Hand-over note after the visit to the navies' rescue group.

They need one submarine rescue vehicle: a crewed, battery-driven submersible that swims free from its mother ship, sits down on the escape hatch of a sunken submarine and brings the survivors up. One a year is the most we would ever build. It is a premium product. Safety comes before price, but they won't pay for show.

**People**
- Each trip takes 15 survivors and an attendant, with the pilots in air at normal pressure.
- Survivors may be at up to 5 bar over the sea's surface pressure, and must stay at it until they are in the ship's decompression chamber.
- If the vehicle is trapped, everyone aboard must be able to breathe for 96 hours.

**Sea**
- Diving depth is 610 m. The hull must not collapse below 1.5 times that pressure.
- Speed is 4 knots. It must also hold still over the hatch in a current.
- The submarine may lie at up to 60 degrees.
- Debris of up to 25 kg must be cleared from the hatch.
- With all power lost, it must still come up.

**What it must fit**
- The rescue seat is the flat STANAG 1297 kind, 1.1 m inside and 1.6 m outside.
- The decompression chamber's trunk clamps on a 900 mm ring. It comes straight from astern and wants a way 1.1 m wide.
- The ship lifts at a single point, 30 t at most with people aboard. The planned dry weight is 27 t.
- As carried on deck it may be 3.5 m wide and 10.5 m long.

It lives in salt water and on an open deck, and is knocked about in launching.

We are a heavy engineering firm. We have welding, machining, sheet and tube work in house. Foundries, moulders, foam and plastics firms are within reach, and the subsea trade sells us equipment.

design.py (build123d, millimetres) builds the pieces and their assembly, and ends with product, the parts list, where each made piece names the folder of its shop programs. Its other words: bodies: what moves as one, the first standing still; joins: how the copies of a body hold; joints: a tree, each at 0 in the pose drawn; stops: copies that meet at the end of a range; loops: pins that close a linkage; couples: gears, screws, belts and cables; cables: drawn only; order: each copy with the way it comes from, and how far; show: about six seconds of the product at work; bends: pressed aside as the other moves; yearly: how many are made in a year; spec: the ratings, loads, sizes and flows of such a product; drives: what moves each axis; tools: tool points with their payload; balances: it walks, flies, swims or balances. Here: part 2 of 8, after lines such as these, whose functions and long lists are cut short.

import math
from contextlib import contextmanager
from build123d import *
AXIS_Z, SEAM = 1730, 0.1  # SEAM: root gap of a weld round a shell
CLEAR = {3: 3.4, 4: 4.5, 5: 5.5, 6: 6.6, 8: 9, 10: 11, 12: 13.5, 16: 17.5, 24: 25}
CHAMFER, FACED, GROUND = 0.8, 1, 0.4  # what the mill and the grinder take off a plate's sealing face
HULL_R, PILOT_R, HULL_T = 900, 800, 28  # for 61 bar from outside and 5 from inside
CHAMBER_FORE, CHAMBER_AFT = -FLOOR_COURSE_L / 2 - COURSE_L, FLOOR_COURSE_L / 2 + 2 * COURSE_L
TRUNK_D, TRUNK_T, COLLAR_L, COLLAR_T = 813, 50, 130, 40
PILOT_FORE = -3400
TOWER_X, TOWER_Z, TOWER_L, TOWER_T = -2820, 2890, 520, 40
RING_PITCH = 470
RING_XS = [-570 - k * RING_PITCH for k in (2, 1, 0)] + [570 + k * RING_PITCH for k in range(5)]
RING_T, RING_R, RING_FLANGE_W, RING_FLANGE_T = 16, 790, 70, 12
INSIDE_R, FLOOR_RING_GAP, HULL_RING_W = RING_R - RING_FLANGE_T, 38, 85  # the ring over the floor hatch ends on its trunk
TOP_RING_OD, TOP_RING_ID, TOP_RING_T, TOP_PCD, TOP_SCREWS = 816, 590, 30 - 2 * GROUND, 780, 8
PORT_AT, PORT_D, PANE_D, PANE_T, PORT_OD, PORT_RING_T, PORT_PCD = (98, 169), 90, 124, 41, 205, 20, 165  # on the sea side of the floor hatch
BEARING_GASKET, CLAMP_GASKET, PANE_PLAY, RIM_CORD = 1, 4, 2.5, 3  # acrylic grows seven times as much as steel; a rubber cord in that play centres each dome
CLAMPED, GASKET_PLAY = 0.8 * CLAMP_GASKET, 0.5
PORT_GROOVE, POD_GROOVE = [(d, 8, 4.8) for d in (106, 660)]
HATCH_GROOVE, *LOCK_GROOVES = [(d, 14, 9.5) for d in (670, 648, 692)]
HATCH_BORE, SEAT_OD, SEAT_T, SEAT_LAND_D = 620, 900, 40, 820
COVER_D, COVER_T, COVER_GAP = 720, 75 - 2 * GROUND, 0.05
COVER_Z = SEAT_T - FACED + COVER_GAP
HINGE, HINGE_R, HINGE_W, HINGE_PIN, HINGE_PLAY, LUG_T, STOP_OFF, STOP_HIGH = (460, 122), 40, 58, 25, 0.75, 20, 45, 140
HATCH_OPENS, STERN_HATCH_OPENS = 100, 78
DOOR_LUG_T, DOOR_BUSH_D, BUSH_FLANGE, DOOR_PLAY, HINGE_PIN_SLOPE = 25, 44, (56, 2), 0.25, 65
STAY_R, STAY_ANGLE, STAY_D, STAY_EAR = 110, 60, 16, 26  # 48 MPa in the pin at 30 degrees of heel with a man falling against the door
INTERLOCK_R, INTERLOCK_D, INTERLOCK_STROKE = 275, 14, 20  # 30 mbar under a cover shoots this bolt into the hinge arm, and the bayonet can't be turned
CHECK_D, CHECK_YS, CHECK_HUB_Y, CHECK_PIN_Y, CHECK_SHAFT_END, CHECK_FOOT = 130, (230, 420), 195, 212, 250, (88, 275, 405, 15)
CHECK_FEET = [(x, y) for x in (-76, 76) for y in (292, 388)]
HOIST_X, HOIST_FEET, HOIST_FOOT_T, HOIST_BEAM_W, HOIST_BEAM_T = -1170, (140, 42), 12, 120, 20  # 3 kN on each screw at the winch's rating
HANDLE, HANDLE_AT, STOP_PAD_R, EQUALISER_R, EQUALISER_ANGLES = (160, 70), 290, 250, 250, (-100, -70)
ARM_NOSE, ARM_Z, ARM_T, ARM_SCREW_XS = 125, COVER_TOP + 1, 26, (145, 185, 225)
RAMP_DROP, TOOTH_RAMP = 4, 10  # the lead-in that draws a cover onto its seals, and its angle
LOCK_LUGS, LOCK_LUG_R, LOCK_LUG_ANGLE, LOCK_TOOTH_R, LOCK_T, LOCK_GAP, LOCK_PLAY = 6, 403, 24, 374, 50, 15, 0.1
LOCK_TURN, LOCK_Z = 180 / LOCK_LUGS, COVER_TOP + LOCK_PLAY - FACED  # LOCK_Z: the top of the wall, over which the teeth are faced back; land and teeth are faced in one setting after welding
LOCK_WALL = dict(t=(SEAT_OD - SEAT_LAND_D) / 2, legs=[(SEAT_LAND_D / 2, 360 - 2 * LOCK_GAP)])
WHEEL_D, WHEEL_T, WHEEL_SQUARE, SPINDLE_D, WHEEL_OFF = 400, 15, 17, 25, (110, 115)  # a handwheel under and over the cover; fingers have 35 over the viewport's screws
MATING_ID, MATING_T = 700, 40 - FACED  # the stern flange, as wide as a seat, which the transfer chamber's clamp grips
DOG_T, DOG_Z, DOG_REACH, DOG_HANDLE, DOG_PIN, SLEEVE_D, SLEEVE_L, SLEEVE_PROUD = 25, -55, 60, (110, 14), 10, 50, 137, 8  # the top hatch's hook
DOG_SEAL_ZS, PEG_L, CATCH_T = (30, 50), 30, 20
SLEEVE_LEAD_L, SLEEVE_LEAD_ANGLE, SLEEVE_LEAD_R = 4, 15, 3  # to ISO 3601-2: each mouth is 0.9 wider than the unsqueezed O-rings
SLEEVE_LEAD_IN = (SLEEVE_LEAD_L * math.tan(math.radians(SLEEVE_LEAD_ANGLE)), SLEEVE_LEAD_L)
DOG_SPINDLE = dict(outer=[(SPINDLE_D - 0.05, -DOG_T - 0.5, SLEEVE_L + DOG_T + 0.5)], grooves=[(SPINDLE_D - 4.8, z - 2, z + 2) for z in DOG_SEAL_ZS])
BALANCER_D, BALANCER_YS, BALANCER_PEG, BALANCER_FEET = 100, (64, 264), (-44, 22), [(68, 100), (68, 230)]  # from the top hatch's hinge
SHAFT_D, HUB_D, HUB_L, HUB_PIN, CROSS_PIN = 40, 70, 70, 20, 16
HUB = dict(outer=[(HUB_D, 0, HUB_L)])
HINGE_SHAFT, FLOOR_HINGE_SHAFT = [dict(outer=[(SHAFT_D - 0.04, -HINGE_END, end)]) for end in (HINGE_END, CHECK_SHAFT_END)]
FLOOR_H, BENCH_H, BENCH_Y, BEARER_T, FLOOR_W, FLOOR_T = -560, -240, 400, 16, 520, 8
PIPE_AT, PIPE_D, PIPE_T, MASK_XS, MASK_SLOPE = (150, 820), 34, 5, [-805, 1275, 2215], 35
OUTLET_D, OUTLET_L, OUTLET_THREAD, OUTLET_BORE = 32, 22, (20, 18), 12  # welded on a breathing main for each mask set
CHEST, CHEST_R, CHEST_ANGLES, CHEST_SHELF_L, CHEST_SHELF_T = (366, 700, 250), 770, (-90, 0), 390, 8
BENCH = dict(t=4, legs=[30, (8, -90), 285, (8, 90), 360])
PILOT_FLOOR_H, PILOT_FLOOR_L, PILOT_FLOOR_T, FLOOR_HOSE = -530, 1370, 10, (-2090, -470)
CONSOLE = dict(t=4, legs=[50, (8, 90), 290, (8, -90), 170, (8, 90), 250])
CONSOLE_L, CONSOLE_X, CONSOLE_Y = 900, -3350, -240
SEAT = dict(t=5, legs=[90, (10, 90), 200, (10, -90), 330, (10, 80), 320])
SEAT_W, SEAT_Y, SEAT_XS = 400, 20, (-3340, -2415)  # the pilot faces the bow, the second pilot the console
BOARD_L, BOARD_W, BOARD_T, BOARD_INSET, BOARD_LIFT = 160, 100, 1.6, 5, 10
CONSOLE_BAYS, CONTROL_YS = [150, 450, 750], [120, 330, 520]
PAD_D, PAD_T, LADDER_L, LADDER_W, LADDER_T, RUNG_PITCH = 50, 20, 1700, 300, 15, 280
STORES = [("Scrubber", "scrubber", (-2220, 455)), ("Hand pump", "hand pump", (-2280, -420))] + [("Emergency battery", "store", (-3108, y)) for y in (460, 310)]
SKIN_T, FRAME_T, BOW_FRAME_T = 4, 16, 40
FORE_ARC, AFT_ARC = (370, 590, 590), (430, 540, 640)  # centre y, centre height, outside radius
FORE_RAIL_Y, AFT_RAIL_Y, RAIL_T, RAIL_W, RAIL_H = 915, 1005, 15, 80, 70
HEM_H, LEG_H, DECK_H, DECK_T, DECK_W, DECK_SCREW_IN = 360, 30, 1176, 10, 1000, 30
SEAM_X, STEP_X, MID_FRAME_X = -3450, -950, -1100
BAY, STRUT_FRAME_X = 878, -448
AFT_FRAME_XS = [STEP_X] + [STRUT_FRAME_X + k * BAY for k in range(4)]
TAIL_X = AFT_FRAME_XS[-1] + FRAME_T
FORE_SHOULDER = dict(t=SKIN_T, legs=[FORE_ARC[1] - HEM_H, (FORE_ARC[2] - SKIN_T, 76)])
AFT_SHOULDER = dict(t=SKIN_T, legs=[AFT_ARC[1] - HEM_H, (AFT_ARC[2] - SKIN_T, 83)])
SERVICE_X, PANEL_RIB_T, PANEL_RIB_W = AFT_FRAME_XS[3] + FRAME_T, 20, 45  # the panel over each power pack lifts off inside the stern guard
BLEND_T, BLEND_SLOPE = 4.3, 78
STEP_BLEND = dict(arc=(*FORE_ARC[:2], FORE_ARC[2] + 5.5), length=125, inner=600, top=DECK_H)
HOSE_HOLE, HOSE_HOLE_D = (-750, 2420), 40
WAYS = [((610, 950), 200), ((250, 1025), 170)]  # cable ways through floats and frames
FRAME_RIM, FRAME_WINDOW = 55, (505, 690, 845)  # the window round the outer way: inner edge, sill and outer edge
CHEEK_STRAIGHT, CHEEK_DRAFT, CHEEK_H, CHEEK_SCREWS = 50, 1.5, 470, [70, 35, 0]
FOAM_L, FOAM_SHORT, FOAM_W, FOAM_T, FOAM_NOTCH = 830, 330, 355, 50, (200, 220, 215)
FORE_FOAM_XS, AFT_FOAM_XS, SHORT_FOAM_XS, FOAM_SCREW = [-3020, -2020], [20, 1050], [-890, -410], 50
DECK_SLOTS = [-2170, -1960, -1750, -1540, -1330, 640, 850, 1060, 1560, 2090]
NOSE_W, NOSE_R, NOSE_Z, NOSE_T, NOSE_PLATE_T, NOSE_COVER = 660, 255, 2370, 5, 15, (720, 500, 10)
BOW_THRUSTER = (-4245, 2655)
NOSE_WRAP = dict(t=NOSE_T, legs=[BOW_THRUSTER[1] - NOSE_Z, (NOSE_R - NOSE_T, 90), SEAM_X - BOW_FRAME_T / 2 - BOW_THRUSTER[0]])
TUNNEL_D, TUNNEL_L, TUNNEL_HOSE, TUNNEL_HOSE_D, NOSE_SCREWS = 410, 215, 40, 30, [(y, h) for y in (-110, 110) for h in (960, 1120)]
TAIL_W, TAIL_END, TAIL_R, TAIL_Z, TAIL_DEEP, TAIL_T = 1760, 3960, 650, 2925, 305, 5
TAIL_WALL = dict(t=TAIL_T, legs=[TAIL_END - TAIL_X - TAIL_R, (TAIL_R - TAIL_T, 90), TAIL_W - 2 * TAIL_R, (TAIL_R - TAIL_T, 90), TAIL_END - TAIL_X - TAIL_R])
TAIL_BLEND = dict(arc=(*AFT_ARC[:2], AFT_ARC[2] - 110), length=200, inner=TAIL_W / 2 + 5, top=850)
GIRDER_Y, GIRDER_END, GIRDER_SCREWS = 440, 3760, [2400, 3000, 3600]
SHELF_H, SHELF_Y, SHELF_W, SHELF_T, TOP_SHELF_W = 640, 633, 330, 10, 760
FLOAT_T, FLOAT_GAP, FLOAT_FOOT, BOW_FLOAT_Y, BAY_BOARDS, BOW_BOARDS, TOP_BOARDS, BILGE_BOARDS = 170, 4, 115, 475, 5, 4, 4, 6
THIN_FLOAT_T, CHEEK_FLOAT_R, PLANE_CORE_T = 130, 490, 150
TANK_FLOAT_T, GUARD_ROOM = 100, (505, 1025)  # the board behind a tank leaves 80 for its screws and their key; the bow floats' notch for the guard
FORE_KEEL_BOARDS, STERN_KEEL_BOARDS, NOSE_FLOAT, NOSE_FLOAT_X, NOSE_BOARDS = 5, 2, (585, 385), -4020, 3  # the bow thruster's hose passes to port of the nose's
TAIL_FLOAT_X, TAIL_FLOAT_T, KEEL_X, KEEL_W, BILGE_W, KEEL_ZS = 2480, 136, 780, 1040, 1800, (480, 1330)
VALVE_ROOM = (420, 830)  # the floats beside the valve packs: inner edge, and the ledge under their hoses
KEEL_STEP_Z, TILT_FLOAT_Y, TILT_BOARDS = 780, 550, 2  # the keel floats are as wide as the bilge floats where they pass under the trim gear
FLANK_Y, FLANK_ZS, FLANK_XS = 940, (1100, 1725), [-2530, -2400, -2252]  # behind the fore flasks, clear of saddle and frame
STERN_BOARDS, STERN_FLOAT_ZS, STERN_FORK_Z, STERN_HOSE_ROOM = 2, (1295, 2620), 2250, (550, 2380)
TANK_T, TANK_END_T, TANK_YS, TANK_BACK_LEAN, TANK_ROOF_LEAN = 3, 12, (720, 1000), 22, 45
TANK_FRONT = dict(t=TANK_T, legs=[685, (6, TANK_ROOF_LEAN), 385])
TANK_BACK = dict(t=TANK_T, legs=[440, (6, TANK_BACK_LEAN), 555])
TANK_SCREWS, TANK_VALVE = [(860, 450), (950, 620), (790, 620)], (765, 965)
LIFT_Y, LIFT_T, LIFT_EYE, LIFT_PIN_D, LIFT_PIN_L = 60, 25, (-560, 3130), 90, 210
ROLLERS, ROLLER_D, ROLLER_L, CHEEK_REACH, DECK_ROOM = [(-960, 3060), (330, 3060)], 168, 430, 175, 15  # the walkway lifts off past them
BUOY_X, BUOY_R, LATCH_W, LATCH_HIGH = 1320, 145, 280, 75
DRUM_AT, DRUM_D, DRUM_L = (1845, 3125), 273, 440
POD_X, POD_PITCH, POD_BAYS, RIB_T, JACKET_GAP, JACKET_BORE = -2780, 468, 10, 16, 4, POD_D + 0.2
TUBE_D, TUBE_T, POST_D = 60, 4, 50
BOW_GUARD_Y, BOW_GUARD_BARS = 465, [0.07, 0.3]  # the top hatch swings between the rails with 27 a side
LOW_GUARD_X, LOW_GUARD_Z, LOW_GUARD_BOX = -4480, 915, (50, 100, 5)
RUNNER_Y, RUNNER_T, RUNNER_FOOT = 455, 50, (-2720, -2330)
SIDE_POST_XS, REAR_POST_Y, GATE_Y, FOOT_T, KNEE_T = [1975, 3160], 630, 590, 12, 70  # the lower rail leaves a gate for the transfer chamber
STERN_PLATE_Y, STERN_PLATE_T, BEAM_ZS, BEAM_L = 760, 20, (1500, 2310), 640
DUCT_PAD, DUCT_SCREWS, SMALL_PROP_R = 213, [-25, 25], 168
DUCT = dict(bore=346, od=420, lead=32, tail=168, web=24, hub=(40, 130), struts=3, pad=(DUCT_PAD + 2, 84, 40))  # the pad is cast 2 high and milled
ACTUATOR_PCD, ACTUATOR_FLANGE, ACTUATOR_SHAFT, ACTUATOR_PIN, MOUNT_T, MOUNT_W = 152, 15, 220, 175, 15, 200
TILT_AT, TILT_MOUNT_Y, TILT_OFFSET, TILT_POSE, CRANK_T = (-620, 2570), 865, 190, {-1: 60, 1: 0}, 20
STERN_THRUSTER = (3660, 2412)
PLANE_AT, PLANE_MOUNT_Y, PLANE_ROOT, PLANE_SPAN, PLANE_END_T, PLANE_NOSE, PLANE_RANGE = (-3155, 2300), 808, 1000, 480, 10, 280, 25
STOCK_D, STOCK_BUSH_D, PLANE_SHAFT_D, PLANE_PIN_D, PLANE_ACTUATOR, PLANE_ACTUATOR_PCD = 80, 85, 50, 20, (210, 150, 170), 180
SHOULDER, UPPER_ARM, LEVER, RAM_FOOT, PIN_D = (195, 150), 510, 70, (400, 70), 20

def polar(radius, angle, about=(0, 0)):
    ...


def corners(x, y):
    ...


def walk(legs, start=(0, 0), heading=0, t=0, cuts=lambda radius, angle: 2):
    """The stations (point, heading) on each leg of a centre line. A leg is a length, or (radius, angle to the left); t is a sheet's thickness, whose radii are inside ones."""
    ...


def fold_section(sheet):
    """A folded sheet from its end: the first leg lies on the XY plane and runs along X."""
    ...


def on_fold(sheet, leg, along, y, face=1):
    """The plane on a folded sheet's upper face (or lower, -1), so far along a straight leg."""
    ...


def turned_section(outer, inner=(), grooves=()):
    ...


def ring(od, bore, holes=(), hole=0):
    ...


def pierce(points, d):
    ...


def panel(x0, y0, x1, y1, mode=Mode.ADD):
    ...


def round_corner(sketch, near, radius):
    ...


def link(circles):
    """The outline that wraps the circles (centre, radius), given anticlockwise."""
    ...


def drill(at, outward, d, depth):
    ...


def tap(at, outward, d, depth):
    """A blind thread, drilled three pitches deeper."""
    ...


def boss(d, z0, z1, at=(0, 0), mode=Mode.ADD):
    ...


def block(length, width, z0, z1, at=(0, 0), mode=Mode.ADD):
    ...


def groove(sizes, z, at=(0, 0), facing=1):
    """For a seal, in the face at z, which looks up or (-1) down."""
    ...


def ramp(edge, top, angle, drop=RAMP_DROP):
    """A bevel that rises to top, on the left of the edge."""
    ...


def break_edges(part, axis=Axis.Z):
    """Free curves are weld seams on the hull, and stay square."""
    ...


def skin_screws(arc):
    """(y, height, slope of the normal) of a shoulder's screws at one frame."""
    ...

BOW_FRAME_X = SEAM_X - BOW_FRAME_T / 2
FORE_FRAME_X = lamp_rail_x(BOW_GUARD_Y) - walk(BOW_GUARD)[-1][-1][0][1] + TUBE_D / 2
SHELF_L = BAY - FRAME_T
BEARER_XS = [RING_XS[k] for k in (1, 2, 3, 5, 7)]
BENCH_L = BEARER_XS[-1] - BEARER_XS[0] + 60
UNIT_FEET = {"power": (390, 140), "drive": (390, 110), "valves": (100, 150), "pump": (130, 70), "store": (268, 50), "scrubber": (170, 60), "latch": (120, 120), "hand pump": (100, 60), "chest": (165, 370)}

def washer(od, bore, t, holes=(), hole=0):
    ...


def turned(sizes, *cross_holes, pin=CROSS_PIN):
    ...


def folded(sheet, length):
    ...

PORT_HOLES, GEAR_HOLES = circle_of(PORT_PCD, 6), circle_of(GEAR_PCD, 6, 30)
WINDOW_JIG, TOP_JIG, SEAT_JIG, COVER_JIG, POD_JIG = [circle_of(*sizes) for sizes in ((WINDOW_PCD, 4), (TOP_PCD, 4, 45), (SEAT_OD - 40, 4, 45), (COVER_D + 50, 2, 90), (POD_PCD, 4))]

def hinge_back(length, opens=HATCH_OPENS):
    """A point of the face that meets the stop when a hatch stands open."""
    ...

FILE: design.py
def make_top_knuckle():
    rim = TOP_RING_OD / 2
    with BuildPart() as knuckle:
        with BuildSketch():
            Polygon((rim, COVER_Z + 3), (rim + 20, COVER_Z + 3), HINGE, hinge_back(20), hinge_back(44), (rim + 4, COVER_Z + TOP_RING_T), (rim, COVER_Z + TOP_RING_T), align=None)
            with Locations(HINGE):
                Circle(HINGE_R)
            pierce([HINGE], HINGE_PIN + 1)  # so that the sea can press the hatch home
            pierce([(HINGE[0] + BALANCER_PEG[0], HINGE[1] + BALANCER_PEG[1])], 16)
        extrude(amount=HINGE_W)
    return knuckle.part


def make_top_catch():
    """It hangs under the top ring and carries the peg, about which it is drawn."""
    top = COVER_Z - DOG_Z - DOG_REACH
    with BuildPart() as catch:
        with BuildSketch():
            link([((0, 0), 20), ((24, top), 0), ((-24, top), 0)])
            pierce([(0, 0)], 16)
        extrude(amount=CATCH_T)
    return catch.part


def make_dog_handle(hook=False):
    """One inside the tower and one outside. The hook is round about the spindle, so that the seal's push can't turn it."""
    grip = DOG_REACH + PIN_D / 2
    with BuildPart() as dog:
        with BuildSketch() as outline:
            if hook:
                Circle(grip + 18)
                panel(-32, 0, 42, 2 * grip, Mode.INTERSECT)
                with BuildSketch(mode=Mode.SUBTRACT):
                    Circle(grip)
                    Polygon((12, 0), (43, 0), (43, grip - 8), (12, grip - 1.1), align=None)  # the lead-in
                    panel(-PIN_D / 2, 0, 43, 2 * grip, Mode.INTERSECT)
            link([((0, 0), SPINDLE_D), ((0, -DOG_HANDLE[0]), DOG_HANDLE[1])])
            if hook:
                round_corner(outline, (-PIN_D / 2, SPINDLE_D), 3)
            pierce([(0, 0)], SPINDLE_D)
        extrude(amount=DOG_T)
        drill((0, 0, DOG_T / 2), (1, 0, 0), DOG_PIN, 100)
    return dog.part


def make_top_dog():
    return make_dog_handle(True)


def make_dog_sleeve():
    """The spindle's O-rings go in greased, over a lead-in; both ends are alike."""
    r, (wide, long) = SPINDLE_D / 2, SLEEVE_LEAD_IN
    with BuildPart() as sleeve:
        with BuildSketch(Plane.XZ) as wall:
            Polygon((r + wide, 0), (SLEEVE_D / 2, 0), (SLEEVE_D / 2, SLEEVE_L), (r + wide, SLEEVE_L), (r, SLEEVE_L - long), (r, long), align=None)
            fillet(wall.vertices().group_by(Axis.X)[0], SLEEVE_LEAD_R)
        revolve(axis=Axis.Z)
    return sleeve.part


DOG_PIN_ZS = (-DOG_T / 2 - 0.5, SLEEVE_L + DOG_T / 2 + 0.5)


def make_dog_spindle():
    return turned(DOG_SPINDLE, *DOG_PIN_ZS, pin=DOG_PIN)


def make_mating_flange():
    return washer(SEAT_OD, MATING_ID, MATING_T, SEAT_JIG, CLEAR[6])


def make_hatch_seat(grooves=LOCK_GROOVES, shelf=None, feet=(), thread=0):
    """shelf: the far corner of the one that carries a spring, from the hinge."""
    with BuildPart() as seat:
        with BuildSketch() as outline:
            Circle(SEAT_OD / 2)
            panel(0, -80, HINGE[0] + 75, 80)
            Circle(HATCH_BORE / 2, mode=Mode.SUBTRACT)
            pierce(SEAT_JIG, CLEAR[6])
            if shelf:
                inner = HATCH_BORE / 2 + 10
                panel(inner, -80, HINGE[0] + shelf[0], shelf[1])
                for corner in ((SEAT_OD / 2, -80), (inner + 40, min(shelf[1], inner))):
                    round_corner(outline, corner, 8)
                pierce([(HINGE[0] + x, y) for x, y in feet], thread)
        extrude(amount=SEAT_T)
        boss(SEAT_LAND_D, SEAT_T - FACED, SEAT_T, mode=Mode.SUBTRACT)
        for sizes in grooves:
            groove(sizes, SEAT_T - FACED)
    return seat.part


def make_tower_seat():
    return make_hatch_seat([HATCH_GROOVE], (85, BALANCER_YS[1]), BALANCER_FEET, 8)


def make_floor_seat():
    return make_hatch_seat(LOCK_GROOVES, (CHECK_FOOT[0] + 6, CHECK_FOOT[2] + 5), CHECK_FEET, 12)


def bayonet(inner, outer, first, width):
    """A disc with the lugs of a bayonet, which holds pressure from either side."""
    pitch = 360 / LOCK_LUGS
    with BuildSketch() as disc:
        with BuildLine():
            for k in range(LOCK_LUGS):
                start = first + k * pitch - width / 2
                Line(polar(inner, start), polar(outer, start))
                CenterArc((0, 0), outer, start, width)
                Line(polar(outer, start + width), polar(inner, start + width))
                CenterArc((0, 0), inner, start + width, pitch - width)
        make_face()
    return disc.sketch


def make_lock_wall():
    return folded(LOCK_WALL, LOCK_Z - SEAT_T)


TOOTH_EDGES = [[polar(r, (2 * k + 1) * LOCK_TURN - LOCK_LUG_ANGLE / 2) for r in (LOCK_TOOTH_R - 6, LOCK_LUG_R + 4)] for k in range(LOCK_LUGS)]


def make_lock_ring():
    """The teeth that the cover's lugs run on are up."""
    with BuildPart() as lock:
        with BuildSketch():
            Circle(SEAT_OD / 2)
            add(bayonet(LOCK_TOOTH_R, SEAT_LAND_D / 2, 0, 2 * LOCK_TURN - LOCK_LUG_ANGLE), mode=Mode.SUBTRACT)
            Polygon((0, 0), polar(SEAT_OD, -LOCK_GAP), polar(SEAT_OD, LOCK_GAP), align=None, mode=Mode.SUBTRACT)
            pierce(SEAT_JIG, CLEAR[6])
        extrude(amount=LOCK_T)
        boss(SEAT_LAND_D, LOCK_T - FACED, LOCK_T, mode=Mode.SUBTRACT)
        for edge in TOOTH_EDGES:
            ramp(edge, LOCK_T - FACED, TOOTH_RAMP)
    return lock.part


EQUALISERS = [polar(EQUALISER_R, angle) for angle in EQUALISER_ANGLES]


def make_hatch_cover():
    """Ground on both faces, each of which has an equalising valve; the interlock lies under the hinge arm."""
    with BuildPart() as cover:
        extrude(bayonet(COVER_D / 2, LOCK_LUG_R, LOCK_TURN, LOCK_LUG_ANGLE), COVER_T)
        Hole(SPINDLE_D / 2 + 2.5)
        with Locations(*EQUALISERS, (INTERLOCK_R, 0)):
            Hole(24 / 2)
        for hole in GEAR_HOLES:
            tap((*hole, COVER_T), (0, 0, 1), 10, 24)
    return cover.part


def make_floor_cover():
    with BuildPart() as cover:
        add(make_hatch_cover())
        with Locations(PORT_AT):
            Hole(PORT_D / 2)
        with Locations(*COVER_JIG):
            Hole(CLEAR[6] / 2)
        for x, y in PORT_HOLES:
            tap((PORT_AT[0] + x, PORT_AT[1] + y, 0), (0, 0, -1), 10, 20)
        groove(PORT_GROOVE, 0, PORT_AT, -1)
    return cover.part


def make_viewport_housing():
    return washer(PORT_OD, PANE_D + 1, PANE_T + CLAMPED, PORT_HOLES, CLEAR[10])


def make_viewport_gasket():
    return washer(PANE_D, PORT_D, CLAMP_GASKET)


def make_viewport_ring():
    return washer(PORT_OD, PORT_D, PORT_RING_T, PORT_HOLES, CLEAR[10])


def make_hatch_handle():
    with BuildPart() as handle:
        with BuildSketch():
            RectangleRounded(HANDLE[0], 2 * HANDLE[1], 25)
            RectangleRounded(HANDLE[0] - 40, 2 * HANDLE[1] - 40, 12, mode=Mode.SUBTRACT)
            split(bisect_by=Plane.XZ, keep=Keep.BOTTOM)
        extrude(amount=RIB_T)
    return handle.part


def make_hinge_arm(opens=HATCH_OPENS):
    """The gearbox that carries the cover is screwed to its nose."""
    top, stay = ARM_Z + ARM_T, polar(STAY_R, STAY_ANGLE + opens, HINGE)
    with BuildPart() as arm:
        with BuildSketch():
            Polygon((ARM_NOSE, ARM_Z), (HINGE[0], ARM_Z), polar(HINGE_R - 2, opens, HINGE), hinge_back(20, opens), hinge_back(70, opens), stay, (INTERLOCK_R + 20, top), (ARM_NOSE, top), align=None)
            with Locations(HINGE):
                Circle(HINGE_R)
            with Locations(stay):
                Circle(STAY_EAR - 2)
            pierce([HINGE], SHAFT_D)
            pierce([stay], STAY_D + 0.5)  # the stay goes in when the hatch is open
        extrude(amount=HINGE_W)
        for x in ARM_SCREW_XS:
            drill((x, top, HINGE_W / 2), (0, 1, 0), 16, ARM_T)
        drill((INTERLOCK_R, top, HINGE_W / 2), (0, 1, 0), INTERLOCK_D + 4, ARM_T)
        drill((*HINGE, HINGE_W / 2), (*polar(1, HINGE_PIN_SLOPE), 0), CROSS_PIN, HINGE_R + 1)
    return arm.part


def make_stern_hinge_arm():
    """It stops the cover short of the bench."""
    return make_hinge_arm(STERN_HATCH_OPENS)


def make_hinge_lug():
    """The top hatch's."""
    with BuildPart() as lug:
        with BuildSketch():
            panel(HINGE[0] - HINGE_R, SEAT_T, HINGE[0] + STOP_OFF, HINGE[1])
            with Locations(HINGE):
                Circle(HINGE_R)
            pierce([HINGE], HINGE_PIN)
        extrude(amount=LUG_T)
    return lug.part


STAY_AT = polar(STAY_R, STAY_ANGLE, HINGE)


def make_door_lug():
    """A bayonet's; its ear reaches over the stop and takes the stay."""
    fore, back = HINGE[0] - HINGE_R, HINGE[0] + STOP_OFF
    with BuildPart() as lug:
        with BuildSketch():
            Polygon((fore, SEAT_T), (back, SEAT_T), (back, STAY_AT[1]), polar(STAY_EAR - 1, STAY_ANGLE + 90, STAY_AT), polar(HINGE_R - 1, 85, HINGE), (fore, HINGE[1]), align=None)
            with Locations(HINGE):
                Circle(HINGE_R)
            with Locations(STAY_AT):
                Circle(STAY_EAR)
            pierce([HINGE], DOOR_BUSH_D)
            pierce([STAY_AT], 24)
        extrude(amount=DOOR_LUG_T)
    return lug.part


def make_hinge_shaft():
    return turned(HINGE_SHAFT, 0)


def make_floor_hinge_shaft():
    """It runs on into the check spring."""
    return turned(FLOOR_HINGE_SHAFT, 0, CHECK_PIN_Y)


HOIST_BEAM_X, HOIST_HOLES = (RING_XS[0] + RING_XS[1]) / 2, corners(*HOIST_FEET)


def make_hoist_beam():
    """It spans two ring frames, and carries the floor hatch's winch and a camera."""
    holes = [(HOIST_X + x - HOIST_BEAM_X, y) for x, y in HOIST_HOLES] + [(RING_XS[0] - HOIST_BEAM_X, 0)]
    return slab(RING_PITCH + RING_FLANGE_W, HOIST_BEAM_W, HOIST_BEAM_T, holes, 12)


def slab(length, width, t, holes=(), hole=0):
    """A plain plate about its middle."""
    with BuildPart() as plate:
        with BuildSketch():
            Rectangle(length, width)
            if holes:
                pierce(holes, hole)
        extrude(amount=t)
    return plate.part


def make_hinge_stop():
    return slab(STOP_HIGH, HINGE_W + 2 * LUG_T + 22, 15)


def make_drive_hub():
    """It is bored after welding, in line with its fellow."""
    with BuildPart() as hub:
        revolve(turned_section(**HUB), Axis.Z)
        with Locations(Plane((0, 0, 0), z_dir=(0, 0, -1))):
            CounterSinkHole(SHAFT_D / 2, SHAFT_D / 2 + CHAMFER, HUB_L, 90)
        drill((0, 0, HUB_PIN), (0, 1, 0), CROSS_PIN, HUB_D)
    return hub.part


def make_handwheel():
    with BuildPart() as wheel:
        with BuildSketch():
            add(ring(WHEEL_D, WHEEL_D - 50))
            Circle(35)
            for angle in (45, 135):
                Rectangle(WHEEL_D - 25, 22, rotation=angle)
            Rectangle(WHEEL_SQUARE + 0.3, WHEEL_SQUARE + 0.3, mode=Mode.SUBTRACT)
        extrude(amount=WHEEL_T)
    return wheel.part


# ---------------------------------------------------------------- interior
FLOOR_SCREW_Y, BENCH_SCREW_Y = 200, BENCH_Y + 150


def make_floor_bearer():
    with BuildPart() as bearer:
        with BuildSketch():
            Circle(INSIDE_R - SEAM)
            panel(-INSIDE_R, BENCH_H, INSIDE_R, INSIDE_R, Mode.SUBTRACT)
            panel(-BENCH_Y - 15, FLOOR_H, BENCH_Y + 15, 0, Mode.SUBTRACT)
            pierce([(0, -668), (-620, -330), (620, -330)], 120)
        extrude(amount=BEARER_T)
        for s in (-1, 1):
            tap((s * FLOOR_SCREW_Y, FLOOR_H, BEARER_T / 2), (0, 1, 0), 8, 16)
            tap((s * BENCH_SCREW_Y, BENCH_H, BEARER_T / 2), (0, 1, 0), 8, 16)
    return bearer.part


def floor_plate(xs):
    middle = (xs[0] + xs[-1]) / 2
    return slab(xs[-1] - xs[0] + 50, FLOOR_W, FLOOR_T, [(x - middle, s * FLOOR_SCREW_Y) for x in xs for s in (-1, 1)], CLEAR[8])


def make_fore_floor():
    return floor_plate(BEARER_XS[:2])


def make_aft_floor():
    return floor_plate(BEARER_XS[2:])


def make_breathing_main():
    """Its outlets stand along X."""
    with BuildPart() as main:
        extrude(ring(PIPE_D, PIPE_D - 2 * PIPE_T), BENCH_L)
        for x in MASK_XS:
            drill((PIPE_D / 2, 0, x - BEARER_XS[0] + 30), (1, 0, 0), OUTLET_BORE, PIPE_D / 2)
    return main.part


def make_chest_shelf():
    """A chord between two ring frames."""
    width = 2 * math.sqrt((HULL_R - HULL_T) ** 2 - (CHEST_R + CHEST_SHELF_T) ** 2) - SEAM
    return slab(CHEST_SHELF_L, width, CHEST_SHELF_T, feet("chest"), 10)


def bench_screws(s):
    """Along a bench, from the end that its first fold faces."""
    return [(x - BEARER_XS[0] if s > 0 else BEARER_XS[-1] - x) + 30 for x in BEARER_XS]


BENCH_SCREW_ALONG = BENCH_SCREW_Y - BENCH_Y - 12


def make_bench():
    """Eight places."""
    with BuildPart() as bench:
        extrude(fold_section(BENCH), BENCH_L, dir=(0, 1, 0))
        with Locations(*[on_fold(BENCH, 2, BENCH_SCREW_ALONG, y) for y in sorted({*bench_screws(1), *bench_screws(-1)})]):
            Hole(CLEAR[8] / 2, 10)
    return bench.part


def make_weld_pad():
    """It takes the M12 stud of an anode, a camera or a bracket."""
    return washer(PAD_D, 12, PAD_T)


LADDER_EYES = [(s * (RING_XS[6] - RING_XS[3]) / 2, 0) for s in (-1, 1)]


def make_ladder():
    with BuildPart() as ladder:
        with BuildSketch():
            RectangleRounded(LADDER_L, LADDER_W, 20)
            with GridLocations(RUNG_PITCH, 0, 5, 1):
                RectangleRounded(RUNG_PITCH - 35, LADDER_W - 70, 20, mode=Mode.SUBTRACT)
            pierce(LADDER_EYES, CLEAR[12])
        extrude(amount=LADDER_T)
    return ladder.part


def make_back_cushion():
    with BuildPart() as cushion:
        with BuildSketch():
            RectangleRounded(290, 390, 40)
        extrude(amount=25)
    return cushion.part


PILOT_FLOOR_X = PILOT_FORE + PILOT_FLOOR_L / 2
PILOT_FLOOR_W = 2 * math.sqrt((PILOT_R - HULL_T) ** 2 - (PILOT_FLOOR_H - PILOT_FLOOR_T) ** 2) - SEAM
CONSOLE_FEET = [(CONSOLE_X + y, CONSOLE_Y - 22) for y in CONSOLE_BAYS]
SEAT_FEET = [(40, 60), (40, SEAT_W - 60)]
SEATS = [Pos(SEAT_XS[0], SEAT_Y - SEAT_W / 2), Pos(SEAT_XS[1], SEAT_Y) * Rot(0, 0, 90)]


def feet(kind, at=(0, 0)):
    return [(at[0] + x, at[1] + y) for x, y in corners(*UNIT_FEET[kind])[::2]]


def make_pilot_floor():
    holes = CONSOLE_FEET + [tuple((seat * Pos(*foot)).position)[:2] for seat in SEATS for foot in SEAT_FEET] + [p for _, kind, where in STORES for p in feet(kind, where)]
    with BuildPart() as floor:
        add(slab(PILOT_FLOOR_L, PILOT_FLOOR_W, PILOT_FLOOR_T, [(x - PILOT_FLOOR_X, y) for x, y in holes], 8))
        drill((FLOOR_HOSE[0] - PILOT_FLOOR_X, FLOOR_HOSE[1], PILOT_FLOOR_T), (0, 0, 1), HOSE_HOLE_D, PILOT_FLOOR_T)
    return floor.part


BOARD_HOLES = corners(BOARD_W / 2 - BOARD_INSET, BOARD_L / 2 - BOARD_INSET)


def make_console():
    with BuildPart() as console:
        extrude(fold_section(CONSOLE), CONSOLE_L, dir=(0, 1, 0))
        for y in CONSOLE_BAYS:
            with Locations(on_fold(CONSOLE, 0, 22, y)):
                Hole(CLEAR[8] / 2, 10)
            with Locations(on_fold(CONSOLE, 2, 150, y)), Locations(*BOARD_HOLES):
                Hole(1.5, 10)
            with Locations(on_fold(CONSOLE, 6, 140, y)), Locations((0, -50), (0, 50)):
                Hole(CLEAR[5] / 2, 10)
        with Locations(*[on_fold(CONSOLE, 4, 60, y) for y in CONTROL_YS]):
            Hole(11.25, 10)  # IEC 60947 mounting hole, 22.5
    return console.part


def make_valve_driver_board():
    return slab(BOARD_W, BOARD_L, BOARD_T, BOARD_HOLES, 3.2)


def make_pilot_seat():
    with BuildPart() as seat:
        extrude(fold_section(SEAT), SEAT_W, dir=(0, 1, 0))
        with Locations(*[on_fold(SEAT, 0, *p) for p in SEAT_FEET]):
            Hole(CLEAR[8] / 2, 10)
    return seat.part


# ---------------------------------------------------------------- frames and fairings
def cut_ways(ways=WAYS):
    for (y, h), d in ways:
        pierce([(-y, h), (y, h)], d)


def frame_windows(arc, hull_r, inner=FRAME_WINDOW[0]):
    with BuildSketch(mode=Mode.PRIVATE) as windows:
        with Locations(arc[:2]):
            Circle(arc[2] - SKIN_T - FRAME_RIM)
        panel(inner, *FRAME_WINDOW[1:], DECK_H, Mode.INTERSECT)
        Circle(hull_r + FRAME_RIM, mode=Mode.SUBTRACT)
        mirror(about=Plane.YZ)
    return windows.sketch


def fairing_frame(arc, hull_r, rail_y, closed=False, holes=()):
    """An arch over the hull that carries shoulders, side rails and walkway"""
    y, h, r = arc[0], arc[1], arc[2] - SKIN_T
    with BuildPart() as frame:
        with BuildSketch():
            with BuildLine():
                Polyline((y, h + r), (0, h + r), (0, LEG_H), (rail_y, LEG_H), (rail_y, HEM_H), (y + r, HEM_H), (y + r, h))
                RadiusArc((y + r, h), (y, h + r), -r)
            make_face()
            mirror(about=Plane.YZ)
            if closed:
                Circle(hull_r + HULL_RING_W)
            Circle(hull_r + SEAM, mode=Mode.SUBTRACT)
            add(frame_windows(arc, hull_r), mode=Mode.SUBTRACT)
            cut_ways(WAYS[1:] + [(hole, CLEAR[8]) for hole in holes])
        extrude(amount=FRAME_T)
        for s in (-1, 1):
            tap((s * (y - DECK_SCREW_IN), DECK_H, FRAME_T / 2), (0, 1, 0), 8, 18)
            for a, b, slope in skin_screws(arc):
                ny, nh = polar(1, slope)
                tap((s * (a - SKIN_T * ny), b - SKIN_T * nh, FRAME_T / 2), (s * ny, nh, 0), 8, 18)
    return frame.part


def make_fore_frame():
    """It goes all round, and stiffens the pilots' hull behind the tower."""
    return fairing_frame(FORE_ARC, PILOT_R, FORE_RAIL_Y, closed=True)


def make_mid_frame():
    return fairing_frame(FORE_ARC, HULL_R, FORE_RAIL_Y)


def make_aft_frame():
    return fairing_frame(AFT_ARC, HULL_R, AFT_RAIL_Y, holes=TANK_SCREWS)

def make_panel_rib():
    """It takes the service panel's fore edge"""
    y, h, r = AFT_ARC[0], AFT_ARC[1], AFT_ARC[2] - SKIN_T
    with BuildPart() as rib:
        with BuildSketch():
            with Locations((y, h)):
                add(ring(2 * r, 2 * (r - PANEL_RIB_W)))
            Polygon((y, h), polar(2 * r, 15, (y, h)), polar(2 * r, 78, (y, h)), align=None, mode=Mode.INTERSECT)
        extrude(amount=PANEL_RIB_T)
        for _, _, slope in skin_screws(AFT_ARC)[:2]:
            tap((*polar(r, slope, (y, h)), PANEL_RIB_T / 2), (*polar(1, slope), 0), 8, 18)
    return rib.part


def make_bow_frame():
    y, h, r = FORE_ARC[0], FORE_ARC[1], FORE_ARC[2] - SKIN_T
    foot = LOW_GUARD_Z + LOW_GUARD_BOX[1] / 2 - AXIS_Z
    with BuildPart() as frame:
        with BuildSketch() as outline:
            with Locations((-y, h), (y, h)):
                Circle(r)
            panel(-y, h, y, h + r - 2)
            panel(-y - r, -r, y + r, HEM_H, Mode.SUBTRACT)
            Circle(PILOT_R + HULL_RING_W)
            for s in (-1, 1):
                round_corner(outline, (s * PILOT_R, HEM_H), 20)
            panel(-RUNNER_Y - RUNNER_T, foot, RUNNER_Y + RUNNER_T, 0)
            Circle(PILOT_R + SEAM, mode=Mode.SUBTRACT)
            add(frame_windows(FORE_ARC, PILOT_R, 200), mode=Mode.SUBTRACT)
            pierce([(0, 1040)], 110)
            pierce(NOSE_SCREWS, CLEAR[10])
        extrude(amount=BOW_FRAME_T)
        for s in (-1, 1):
            for z, slopes in ((BOW_FRAME_T / 4, CHEEK_SCREWS), (3 * BOW_FRAME_T / 4, [65, 30])):
                for slope in slopes:
                    (a, b), (ny, nh) = polar(r, slope, (y, h)), polar(1, slope)
                    tap((s * a, b, z), (s * ny, nh, 0), 8, 18)
        break_edges(frame)
    return frame.part


def shoulder(sheet, arc, x0, x1, screws, openings, s):
    y, h, r = arc
    on_skin = lambda x, a, b, slope: ((b - HEM_H, x - x0, y + r - a), (math.sin(math.radians(slope)), 0, -math.cos(math.radians(slope))))
    with BuildPart() as cover:
        extrude(fold_section(sheet), x1 - x0, dir=(0, 1, 0))
        for x, spot in screws:
            drill(*on_skin(x, *spot), CLEAR[8], 10)
        for (x, z), d in openings:
            slope = math.degrees(math.asin(max(z - AXIS_Z - h, 0) / r))
            drill(*on_skin(x, polar(r, slope, (y, h))[0], z - AXIS_Z, slope), d, 15)
        if s > 0:
            mirror(about=Plane.XZ, mode=Mode.REPLACE)
    return cover.part


FORE_SKIN = [(SEAM_X + BOW_FRAME_T / 4, spot) for spot in skin_screws(FORE_ARC)[:2]]
FORE_SKIN += [(x + FRAME_T / 2, skin_screws(FORE_ARC)[k]) for x in (FORE_FRAME_X, MID_FRAME_X) for k in (0, 1, 3)]
AFT_SKIN = [(AFT_FRAME_XS[frame] + FRAME_T / 2, skin_screws(AFT_ARC)[k]) for frame in (0, 2, 3) for k in (0, 1, 3) if (frame, k) != (3, 3)]
SERVICE_SKIN = [(SERVICE_X + PANEL_RIB_T / 2, spot) for spot in skin_screws(AFT_ARC)[:2]] + [(TAIL_X - FRAME_T / 2, skin_screws(AFT_ARC)[k]) for k in (0, 1, 3)]
FOOT_SKIN = [(AFT_FRAME_XS[3] + FRAME_T / 2, spot) for spot in skin_screws(AFT_ARC)[2:]]


def make_port_fore_shoulder(s=-1):
    return shoulder(FORE_SHOULDER, FORE_ARC, SEAM_X + 2, STEP_X - 1, FORE_SKIN, [(PLANE_AT, STOCK_D + 10)], s)


def make_starboard_fore_shoulder():
    return make_port_fore_shoulder(1)


def make_port_aft_shoulder(s=-1):
    return shoulder(AFT_SHOULDER, AFT_ARC, STEP_X, SERVICE_X, AFT_SKIN + FOOT_SKIN, [(TILT_AT, SHAFT_D + 16), (HOSE_HOLE, HOSE_HOLE_D)], s)


def make_starboard_aft_shoulder():
    return make_port_aft_shoulder(1)


def make_port_service_panel(s=-1):
    return shoulder(AFT_SHOULDER, AFT_ARC, SERVICE_X + 1, TAIL_X, SERVICE_SKIN, [], s)


def make_starboard_service_panel():
    return make_port_service_panel(1)


def blend_body(blend, inset, shares):
    """From the aft shoulder's section at z = 0 to a smaller one; shares: of that way, where it starts and ends."""
    with BuildPart(mode=Mode.PRIVATE) as body:
        for share in shares:
            y, h, r = (a + (b - a) * share for a, b in zip(AFT_ARC, blend["arc"]))
            y, r, low = y - inset / 5, r - inset, HEM_H - 40 + 10 * share + inset
            top = polar(r, BLEND_SLOPE, (y, h))
            with BuildSketch(Plane.XY.offset(share * blend["length"])):
                with BuildLine():
                    Polyline(top, (300 + 10 * share, 800), (300 + 10 * share, low), (y + r, low), (y + r, h))
                    CenterArc((y, h), r, 0, BLEND_SLOPE)
                make_face()
        loft(ruled=True)
    return body.part


def blend_strip(blend, mirrored):
    with BuildPart() as strip:
        add(blend_body(blend, 0, (0, 1)))
        add(blend_body(blend, BLEND_T, (-0.1, 1.1)), mode=Mode.SUBTRACT)
        block(HULL_R, blend["top"] - HEM_H, 0, blend["length"], (blend["inner"] + HULL_R / 2, (blend["top"] + HEM_H) / 2), Mode.INTERSECT)
        if mirrored:
            mirror(about=Plane.YZ, mode=Mode.REPLACE)
    return strip.part


def make_port_step_blend():
    return blend_strip(STEP_BLEND, False)


def make_starboard_step_blend():
    return blend_strip(STEP_BLEND, True)


def make_port_tail_blend():
    return blend_strip(TAIL_BLEND, True)


def make_starboard_tail_blend():
    return blend_strip(TAIL_BLEND, False)


def cheek_section(inset, z=0):
    """A round head on a short cone, from z upward."""
    radius = FORE_ARC[2] - 0.7 - inset
    tangent = polar(radius, CHEEK_DRAFT, (0, CHEEK_STRAIGHT))
    with BuildSketch(Plane.XZ) as section:
        with BuildLine():
            Polyline((0, CHEEK_STRAIGHT + radius), (0, z), polar((tangent[1] - z) / math.cos(math.radians(CHEEK_DRAFT)), CHEEK_DRAFT - 90, tangent), tangent)
            CenterArc((0, CHEEK_STRAIGHT), radius, CHEEK_DRAFT, 90 - CHEEK_DRAFT)
        make_face()
    return section.sketch


def make_port_cheek(s=-1):
    """Z points ahead from the seam, Y up from the shoulder's centre."""
    y, h, r = FORE_ARC
    with BuildPart() as cheek:
        revolve(cheek_section(0), Axis.Z)
        revolve(cheek_section(SKIN_T), Axis.Z, mode=Mode.SUBTRACT)
        split(bisect_by=Plane.YZ.offset(NOSE_W / 2 + 1 - y))
        split(bisect_by=Plane((0, CHEEK_H - h, 0), z_dir=(0, 1, 0)))
        for slope in CHEEK_SCREWS:
            drill((*polar(r, slope), BOW_FRAME_T / 4), (*polar(1, slope), 0), CLEAR[8], 10)
        if s > 0:
            mirror(about=Plane.YZ, mode=Mode.REPLACE)
    return cheek.part


def make_starboard_cheek():
    return make_port_cheek(1)


def foam_screws(x, length):
    return [x + FOAM_SCREW, x + length - FOAM_SCREW]


def side_rail(x0, x1, xs):
    return slab(x1 - x0, RAIL_W, RAIL_T, [(x - (x0 + x1) / 2, 0) for x in xs], 10)


FORE_RAIL, AFT_RAIL = (FORE_FOAM_XS[0], MID_FRAME_X + FRAME_T), (STEP_X, TAIL_X)


def make_fore_side_rail():
    return side_rail(*FORE_RAIL, [x for start in FORE_FOAM_XS for x in foam_screws(start, FOAM_L)])


def make_aft_side_rail():
    return side_rail(*AFT_RAIL, [x for start in AFT_FOAM_XS for x in foam_screws(start, FOAM_L)] + [x for start in SHORT_FOAM_XS for x in foam_screws(start, FOAM_SHORT)])


# Blocks, floats and jackets are syntactic foam: glass microspheres in epoxy, 350 kg/m3, rated for 1000 m. The shop lists it as foam
def make_buoyancy_block(length=FOAM_L):
    with BuildPart() as foam:
        with BuildSketch():
            panel(0, 0, length, FOAM_W)
            if length == FOAM_L:
                with Locations((FOAM_NOTCH[0], FOAM_W)):
                    RectangleRounded(FOAM_NOTCH[1], 2 * FOAM_NOTCH[2], 12, mode=Mode.SUBTRACT)
            pierce([(x, RAIL_H) for x in foam_screws(0, length)], CLEAR[10])
        extrude(amount=FOAM_T)
    return foam.part


def make_short_buoyancy_block():
    return make_buoyancy_block(FOAM_SHORT)


def float_board(arc, rail_y, hull_r, inner=0, top=DECK_H, ways=WAYS, room=None, t=FLOAT_T):
    """A slice of the room between hull, side rail, shoulder and walkway, from inner outward or right across. room: a sketch of what stays free."""
    y, h, r = arc[0], arc[1], arc[2] - SKIN_T - FLOAT_GAP
    with BuildPart() as board:
        with BuildSketch() as section:
            with BuildLine():
                Polyline((y, h + r), (0, h + r), (0, FLOAT_FOOT), (rail_y, FLOAT_FOOT), (rail_y, HEM_H), (y + r, HEM_H), (y + r, h))
                RadiusArc((y + r, h), (y, h + r), -r)
            make_face()
            round_corner(section, (rail_y, HEM_H), 12)
            if inner:
                panel(0, 0, inner, DECK_H, Mode.SUBTRACT)
            else:
                mirror(about=Plane.YZ)
            panel(0, top, 2 * HULL_R, 2 * DECK_H, Mode.SUBTRACT)
            Circle(hull_r + FLOAT_GAP, mode=Mode.SUBTRACT)
            cut_ways(ways)
            if room:
                add(room, mode=Mode.SUBTRACT)
        extrude(amount=t)
    return board.part


def make_bow_float():
    with BuildSketch() as room:
        panel(0, GUARD_ROOM[1], GUARD_ROOM[0], DECK_H + 10)
        round_corner(room, GUARD_ROOM, 12)
    return float_board(FORE_ARC, FORE_RAIL_Y, PILOT_R, BOW_FLOAT_Y, room=room.sketch)


def room_under(h):
    with BuildSketch(mode=Mode.PRIVATE) as room:
        panel(0, 0, 2 * HULL_R, h)
    return room.sketch


def make_brow_float():
    """Over a bow plane's actuator."""
    return float_board(FORE_ARC, FORE_RAIL_Y, PILOT_R, BOW_FLOAT_Y, room=room_under(PLANE_AT[1] - AXIS_Z + MOUNT_W / 2 + 20), t=THIN_FLOAT_T)


def make_cheek_float():
    return float_board((*FORE_ARC[:2], CHEEK_FLOAT_R), PILOT_R, PILOT_R, NOSE_W / 2 + 10, ways=WAYS[:1], room=room_under(CHEEK_H + 10))


def make_fore_float():
    return float_board(FORE_ARC, FORE_RAIL_Y, HULL_R)


def make_step_float():
    return float_board(FORE_ARC, FORE_RAIL_Y, HULL_R, t=THIN_FLOAT_T)


def make_top_float():
    """Inboard of the air tank; the outer cable way is a notch in its edge."""
    (y, h), d = WAYS[0]
    with BuildSketch() as room:
        panel(TANK_YS[0] - FLOAT_GAP, 0, 2 * HULL_R, DECK_H)
        with Locations((y + d / 2, h)):
            SlotCenterToCenter(d, d)
    return float_board(AFT_ARC, AFT_RAIL_Y, HULL_R, LIFT_Y + LIFT_T + 15, ways=WAYS[1:], room=room.sketch)


def make_tilt_float():
    """Inboard of a tilt actuator and its hoses."""
    with BuildSketch() as room:
        panel(TILT_FLOAT_Y, 0, 2 * HULL_R, DECK_H)
    return float_board(AFT_ARC, AFT_RAIL_Y, HULL_R, LIFT_Y + LIFT_T + 15, ways=WAYS[1:], room=room.sketch, t=THIN_FLOAT_T)


def make_shoulder_float(t=FLOAT_T):
    with BuildSketch() as room:
        with Locations((0, VALVE_ROOM[1] + DECK_H / 2)):
            RectangleRounded(2 * TANK_YS[0], DECK_H, 30)
    return float_board(AFT_ARC, AFT_RAIL_Y, HULL_R, VALVE_ROOM[0], ways=[], room=room.sketch, t=t)


def make_thin_shoulder_float():
    return make_shoulder_float(TANK_FLOAT_T)


def make_side_float():
    return float_board(AFT_ARC, AFT_RAIL_Y, HULL_R, SHELF_Y, SHELF_H - 15)


TANK_L = SHELF_L - 2 * TANK_END_T
TANK_FRONT_LINE = walk(TANK_FRONT["legs"], (TANK_YS[1] - TANK_T / 2, FLOAT_FOOT), 90, TANK_T)
TANK_TOP = polar(TANK_T / 2, TANK_ROOF_LEAN + 180, TANK_FRONT_LINE[-1][-1][0])  # the inner edge of the roof, where the back is welded on
TANK_BACK_LINE = walk(TANK_BACK["legs"], (TANK_TOP[0] - TANK_T / 2, TANK_TOP[1]), 270, TANK_T)


def make_tank_front():
    return folded(TANK_FRONT, TANK_L)


def make_tank_back():
    return folded(TANK_BACK, TANK_L)


def make_tank_end(valve=False):
    back, front = [[polar(off, heading + 90, point) for point, heading in (line[0][0], line[1][1], line[2][1])] for line, off in ((TANK_BACK_LINE, -4), (TANK_FRONT_LINE, -4))]
    with BuildPart() as end:
        with BuildSketch():
            Polygon(*back, *front, align=None)
            pierce(TANK_SCREWS, 8)
            if valve:
                pierce([TANK_VALVE], 24)
        extrude(amount=TANK_END_T)
    return end.part


def make_tank_valve_end():
    return make_tank_end(True)


def make_keel_float(width=KEEL_W):
    with BuildPart() as board:
        with BuildSketch() as section:
            panel(-width / 2, KEEL_ZS[0] - AXIS_Z, width / 2, KEEL_ZS[1] - AXIS_Z)
            if width < BILGE_W:
                panel(-BILGE_W / 2, KEEL_ZS[0] - AXIS_Z, BILGE_W / 2, KEEL_STEP_Z - AXIS_Z)
                for s in (-1, 1):
                    round_corner(section, (s * width / 2, KEEL_STEP_Z - AXIS_Z), 12)
            Circle(HULL_R + SEAM, mode=Mode.SUBTRACT)
        extrude(amount=FLOAT_T)
    return board.part


def make_flank_float():
    with BuildPart() as board:
        with BuildSketch():
            panel(KEEL_W / 2, FLANK_ZS[0] - AXIS_Z, FLANK_Y, FLANK_ZS[1] - AXIS_Z)
            Circle(PILOT_R + SEAM, mode=Mode.SUBTRACT)
        extrude(amount=THIN_FLOAT_T)
    return board.part


def make_tower_float():
    """Half of a board that lies round the tower, under the dog's handle."""
    with BuildPart() as board:
        with BuildSketch():
            panel(-SEAT_OD / 2, 1, FORE_FRAME_X - TOWER_X, BOW_FLOAT_Y - FLOAT_GAP)
            Circle(TRUNK_D / 2 + FLOAT_GAP, mode=Mode.SUBTRACT)
        extrude(amount=FLOAT_T)
    return board.part


def make_stern_float(low=STERN_FLOAT_ZS[0]):
    """An arch between the stern plates, which leaves the transfer chamber as wide a way as the gate does."""
    high, (y, z) = STERN_FLOAT_ZS[1], STERN_HOSE_ROOM
    with BuildPart() as board:
        with BuildSketch():
            panel(-STERN_PLATE_Y, low - AXIS_Z, STERN_PLATE_Y, high - AXIS_Z)
            Circle(GATE_Y, mode=Mode.SUBTRACT)
            with Locations((-STERN_PLATE_Y, high - AXIS_Z), (STERN_PLATE_Y, high - AXIS_Z)):
                RectangleRounded(2 * (STERN_PLATE_Y - y), 2 * (high - z), 30, mode=Mode.SUBTRACT)
        extrude(amount=FLOAT_T)
    return board.part


def make_short_stern_float():
    """Between the plates' upper forks."""
    return make_stern_float(STERN_FORK_Z)


def make_nose_float():
    return slab(*NOSE_FLOAT, THIN_FLOAT_T)


def make_bilge_float():
    return make_keel_float(BILGE_W)


def make_tail_float():
    inset = TAIL_T + FLOAT_GAP
    with BuildPart() as board:
        with BuildSketch() as plan:
            panel(TAIL_FLOAT_X, 1, TAIL_END - inset, TAIL_W / 2 - inset)
            round_corner(plan, (TAIL_END, TAIL_W / 2), TAIL_R - inset)
            with Locations((TAIL_FLOAT_X, GIRDER_Y + FRAME_T / 2)):
                SlotCenterToCenter(2 * (GIRDER_END - TAIL_FLOAT_X), FRAME_T + 2 * FLOAT_GAP, mode=Mode.SUBTRACT)
        extrude(amount=TAIL_FLOAT_T)
    return board.part


deck_screws = lambda frames: [(x + FRAME_T / 2, s * (arc[0] - DECK_SCREW_IN)) for x, arc in frames for s in (-1, 1)]
FORE_DECK_SCREWS, AFT_DECK_SCREWS = deck_screws([(MID_FRAME_X, FORE_ARC), (STRUT_FRAME_X, AFT_ARC)]), deck_screws([(x, AFT_ARC) for x in AFT_FRAME_XS[3:]])
DECK_JOINT = AFT_FRAME_XS[2] + FRAME_T / 2
DRUM_FEET = [(DRUM_AT[0] + x, y) for x, y in corners(125, 60)]


def walkway(x0, x1, screws, tapped=()):
    with BuildPart() as deck:
        with BuildSketch():
            panel(x0, -DECK_W / 2, x1, DECK_W / 2)
            with Locations(*[(x, 0) for x in DECK_SLOTS]):
                SlotOverall(DECK_W - 260, 70, rotation=90, mode=Mode.SUBTRACT)
            panel(ROLLERS[0][0], -LIFT_PIN_L / 2 - DECK_ROOM, ROLLERS[1][0], LIFT_PIN_L / 2 + DECK_ROOM, Mode.SUBTRACT)
            with Locations(*[(x, 0) for x, _ in ROLLERS]):
                RectangleRounded(2 * (CHEEK_REACH + DECK_ROOM), ROLLER_L + 2 * DECK_ROOM, 20, mode=Mode.SUBTRACT)
            with Locations(*[(FORE_FRAME_X, s * BOW_GUARD_Y) for s in (-1, 1)]):
                Rectangle(2 * DECK_ROOM, TUBE_D + 2 * DECK_ROOM, mode=Mode.SUBTRACT)
            pierce(screws, CLEAR[8])
            if tapped:
                pierce(tapped, 8)
        extrude(amount=DECK_T)
        break_edges(deck)
    return deck.part


def make_fore_walkway():
    return walkway(FORE_FRAME_X + 2, DECK_JOINT - 0.5, FORE_DECK_SCREWS)


def make_aft_walkway():
    """It lifts off over the valve packs and drive pods."""
    return walkway(DECK_JOINT + 0.5, TAIL_X, AFT_DECK_SCREWS, feet("latch", (BUOY_X, 0)) + DRUM_FEET)


NOSE_INSIDE, NOSE_AFT = NOSE_W - 2 * NOSE_T, BOW_FRAME_X - BOW_THRUSTER[0]


def make_nose_side():
    """About the thruster's axis."""
    r, low = NOSE_R - NOSE_T, NOSE_Z - BOW_THRUSTER[1]
    with BuildPart() as side:
        with BuildSketch():
            with BuildLine():
                Polyline((-r, 0), (-r, low), (300, low), (NOSE_AFT, -40), (NOSE_AFT, r), (0, r))
                CenterArc((0, 0), r, 90, 90)
            make_face()
            pierce([(0, 0)], TUNNEL_D + 2 * SEAM)
        extrude(amount=NOSE_T)
    return side.part


def make_nose_wrap():
    with BuildPart() as wrap:
        add(folded(NOSE_WRAP, NOSE_W))
        break_edges(wrap, Axis.Y)
    return wrap.part


def make_nose_cover():
    with BuildPart() as cover:
        with BuildSketch():
            RectangleRounded(*NOSE_COVER[:2], 40)
        extrude(amount=NOSE_COVER[2])
    return cover.part


def make_tunnel():
    with BuildPart() as tunnel:
        extrude(ring(TUNNEL_D, TUNNEL_D - 2 * NOSE_T), TUNNEL_L)
        drill((TUNNEL_D / 2, 0, TUNNEL_HOSE), (1, 0, 0), TUNNEL_HOSE_D, 20)
    return tunnel.part


def make_nose_floor():
    return slab(150, NOSE_INSIDE, NOSE_PLATE_T, [(x, DUCT_PAD_Y) for x in DUCT_SCREWS], CLEAR[10])


DUCT_PAD_Y = (DUCT["tail"] - DUCT["lead"]) / 2
NOSE_BACK_H = 1040


def make_nose_back():
    with BuildPart() as back:
        with BuildSketch():
            Rectangle(NOSE_INSIDE, 240)
            pierce([(0, 0)], 110)
            pierce([(y, h - NOSE_BACK_H) for y, h in NOSE_SCREWS], 10)
        extrude(amount=NOSE_PLATE_T)
    return back.part


def make_tail_wall():
    return folded(TAIL_WALL, TAIL_DEEP)


TAIL_SCREWS = [(x, s * (GIRDER_Y + FRAME_T / 2)) for x in GIRDER_SCREWS for s in (-1, 1)]


def make_tail_top():
    with BuildPart() as top:
        with BuildSketch() as plan:
            panel(TAIL_X, -TAIL_W / 2, TAIL_END, TAIL_W / 2)
            fillet(plan.vertices().sort_by(Axis.X)[-2:], TAIL_R)
            pierce(TAIL_SCREWS, CLEAR[8])
        extrude(amount=TAIL_T)
        break_edges(top)
    return top.part


def make_tail_cheek():
    low = TAIL_Z - TAIL_DEEP - AXIS_Z
    with BuildPart() as cheek:
        with BuildSketch():
            panel(DECK_W / 2 - 20, low, TAIL_W / 2 - TAIL_T, low + TAIL_DEEP)
            pierce([WAYS[0][0]], WAYS[0][1])
        extrude(amount=TAIL_T)
    return cheek.part


GIRDER_Z = STERN_THRUSTER[1] + DUCT_PAD + NOSE_PLATE_T


def make_tail_girder():
    foot = AXIS_Z + math.sqrt(HULL_R**2 - GIRDER_Y**2)
    with BuildPart() as girder:
        with BuildSketch():
            Polygon((TAIL_X, foot), (CHAMBER_AFT, foot), (CHAMBER_AFT + 300, GIRDER_Z), (GIRDER_END, GIRDER_Z), (GIRDER_END, TAIL_Z), (TAIL_X, TAIL_Z), align=None)
            pierce([(x, TAIL_Z - 150) for x in (2400, 2700, 3000, 3300)], 170)
        extrude(amount=FRAME_T)
        for x in GIRDER_SCREWS:
            tap((x, TAIL_Z, FRAME_T / 2), (0, 1, 0), 8, 18)
    return girder.part
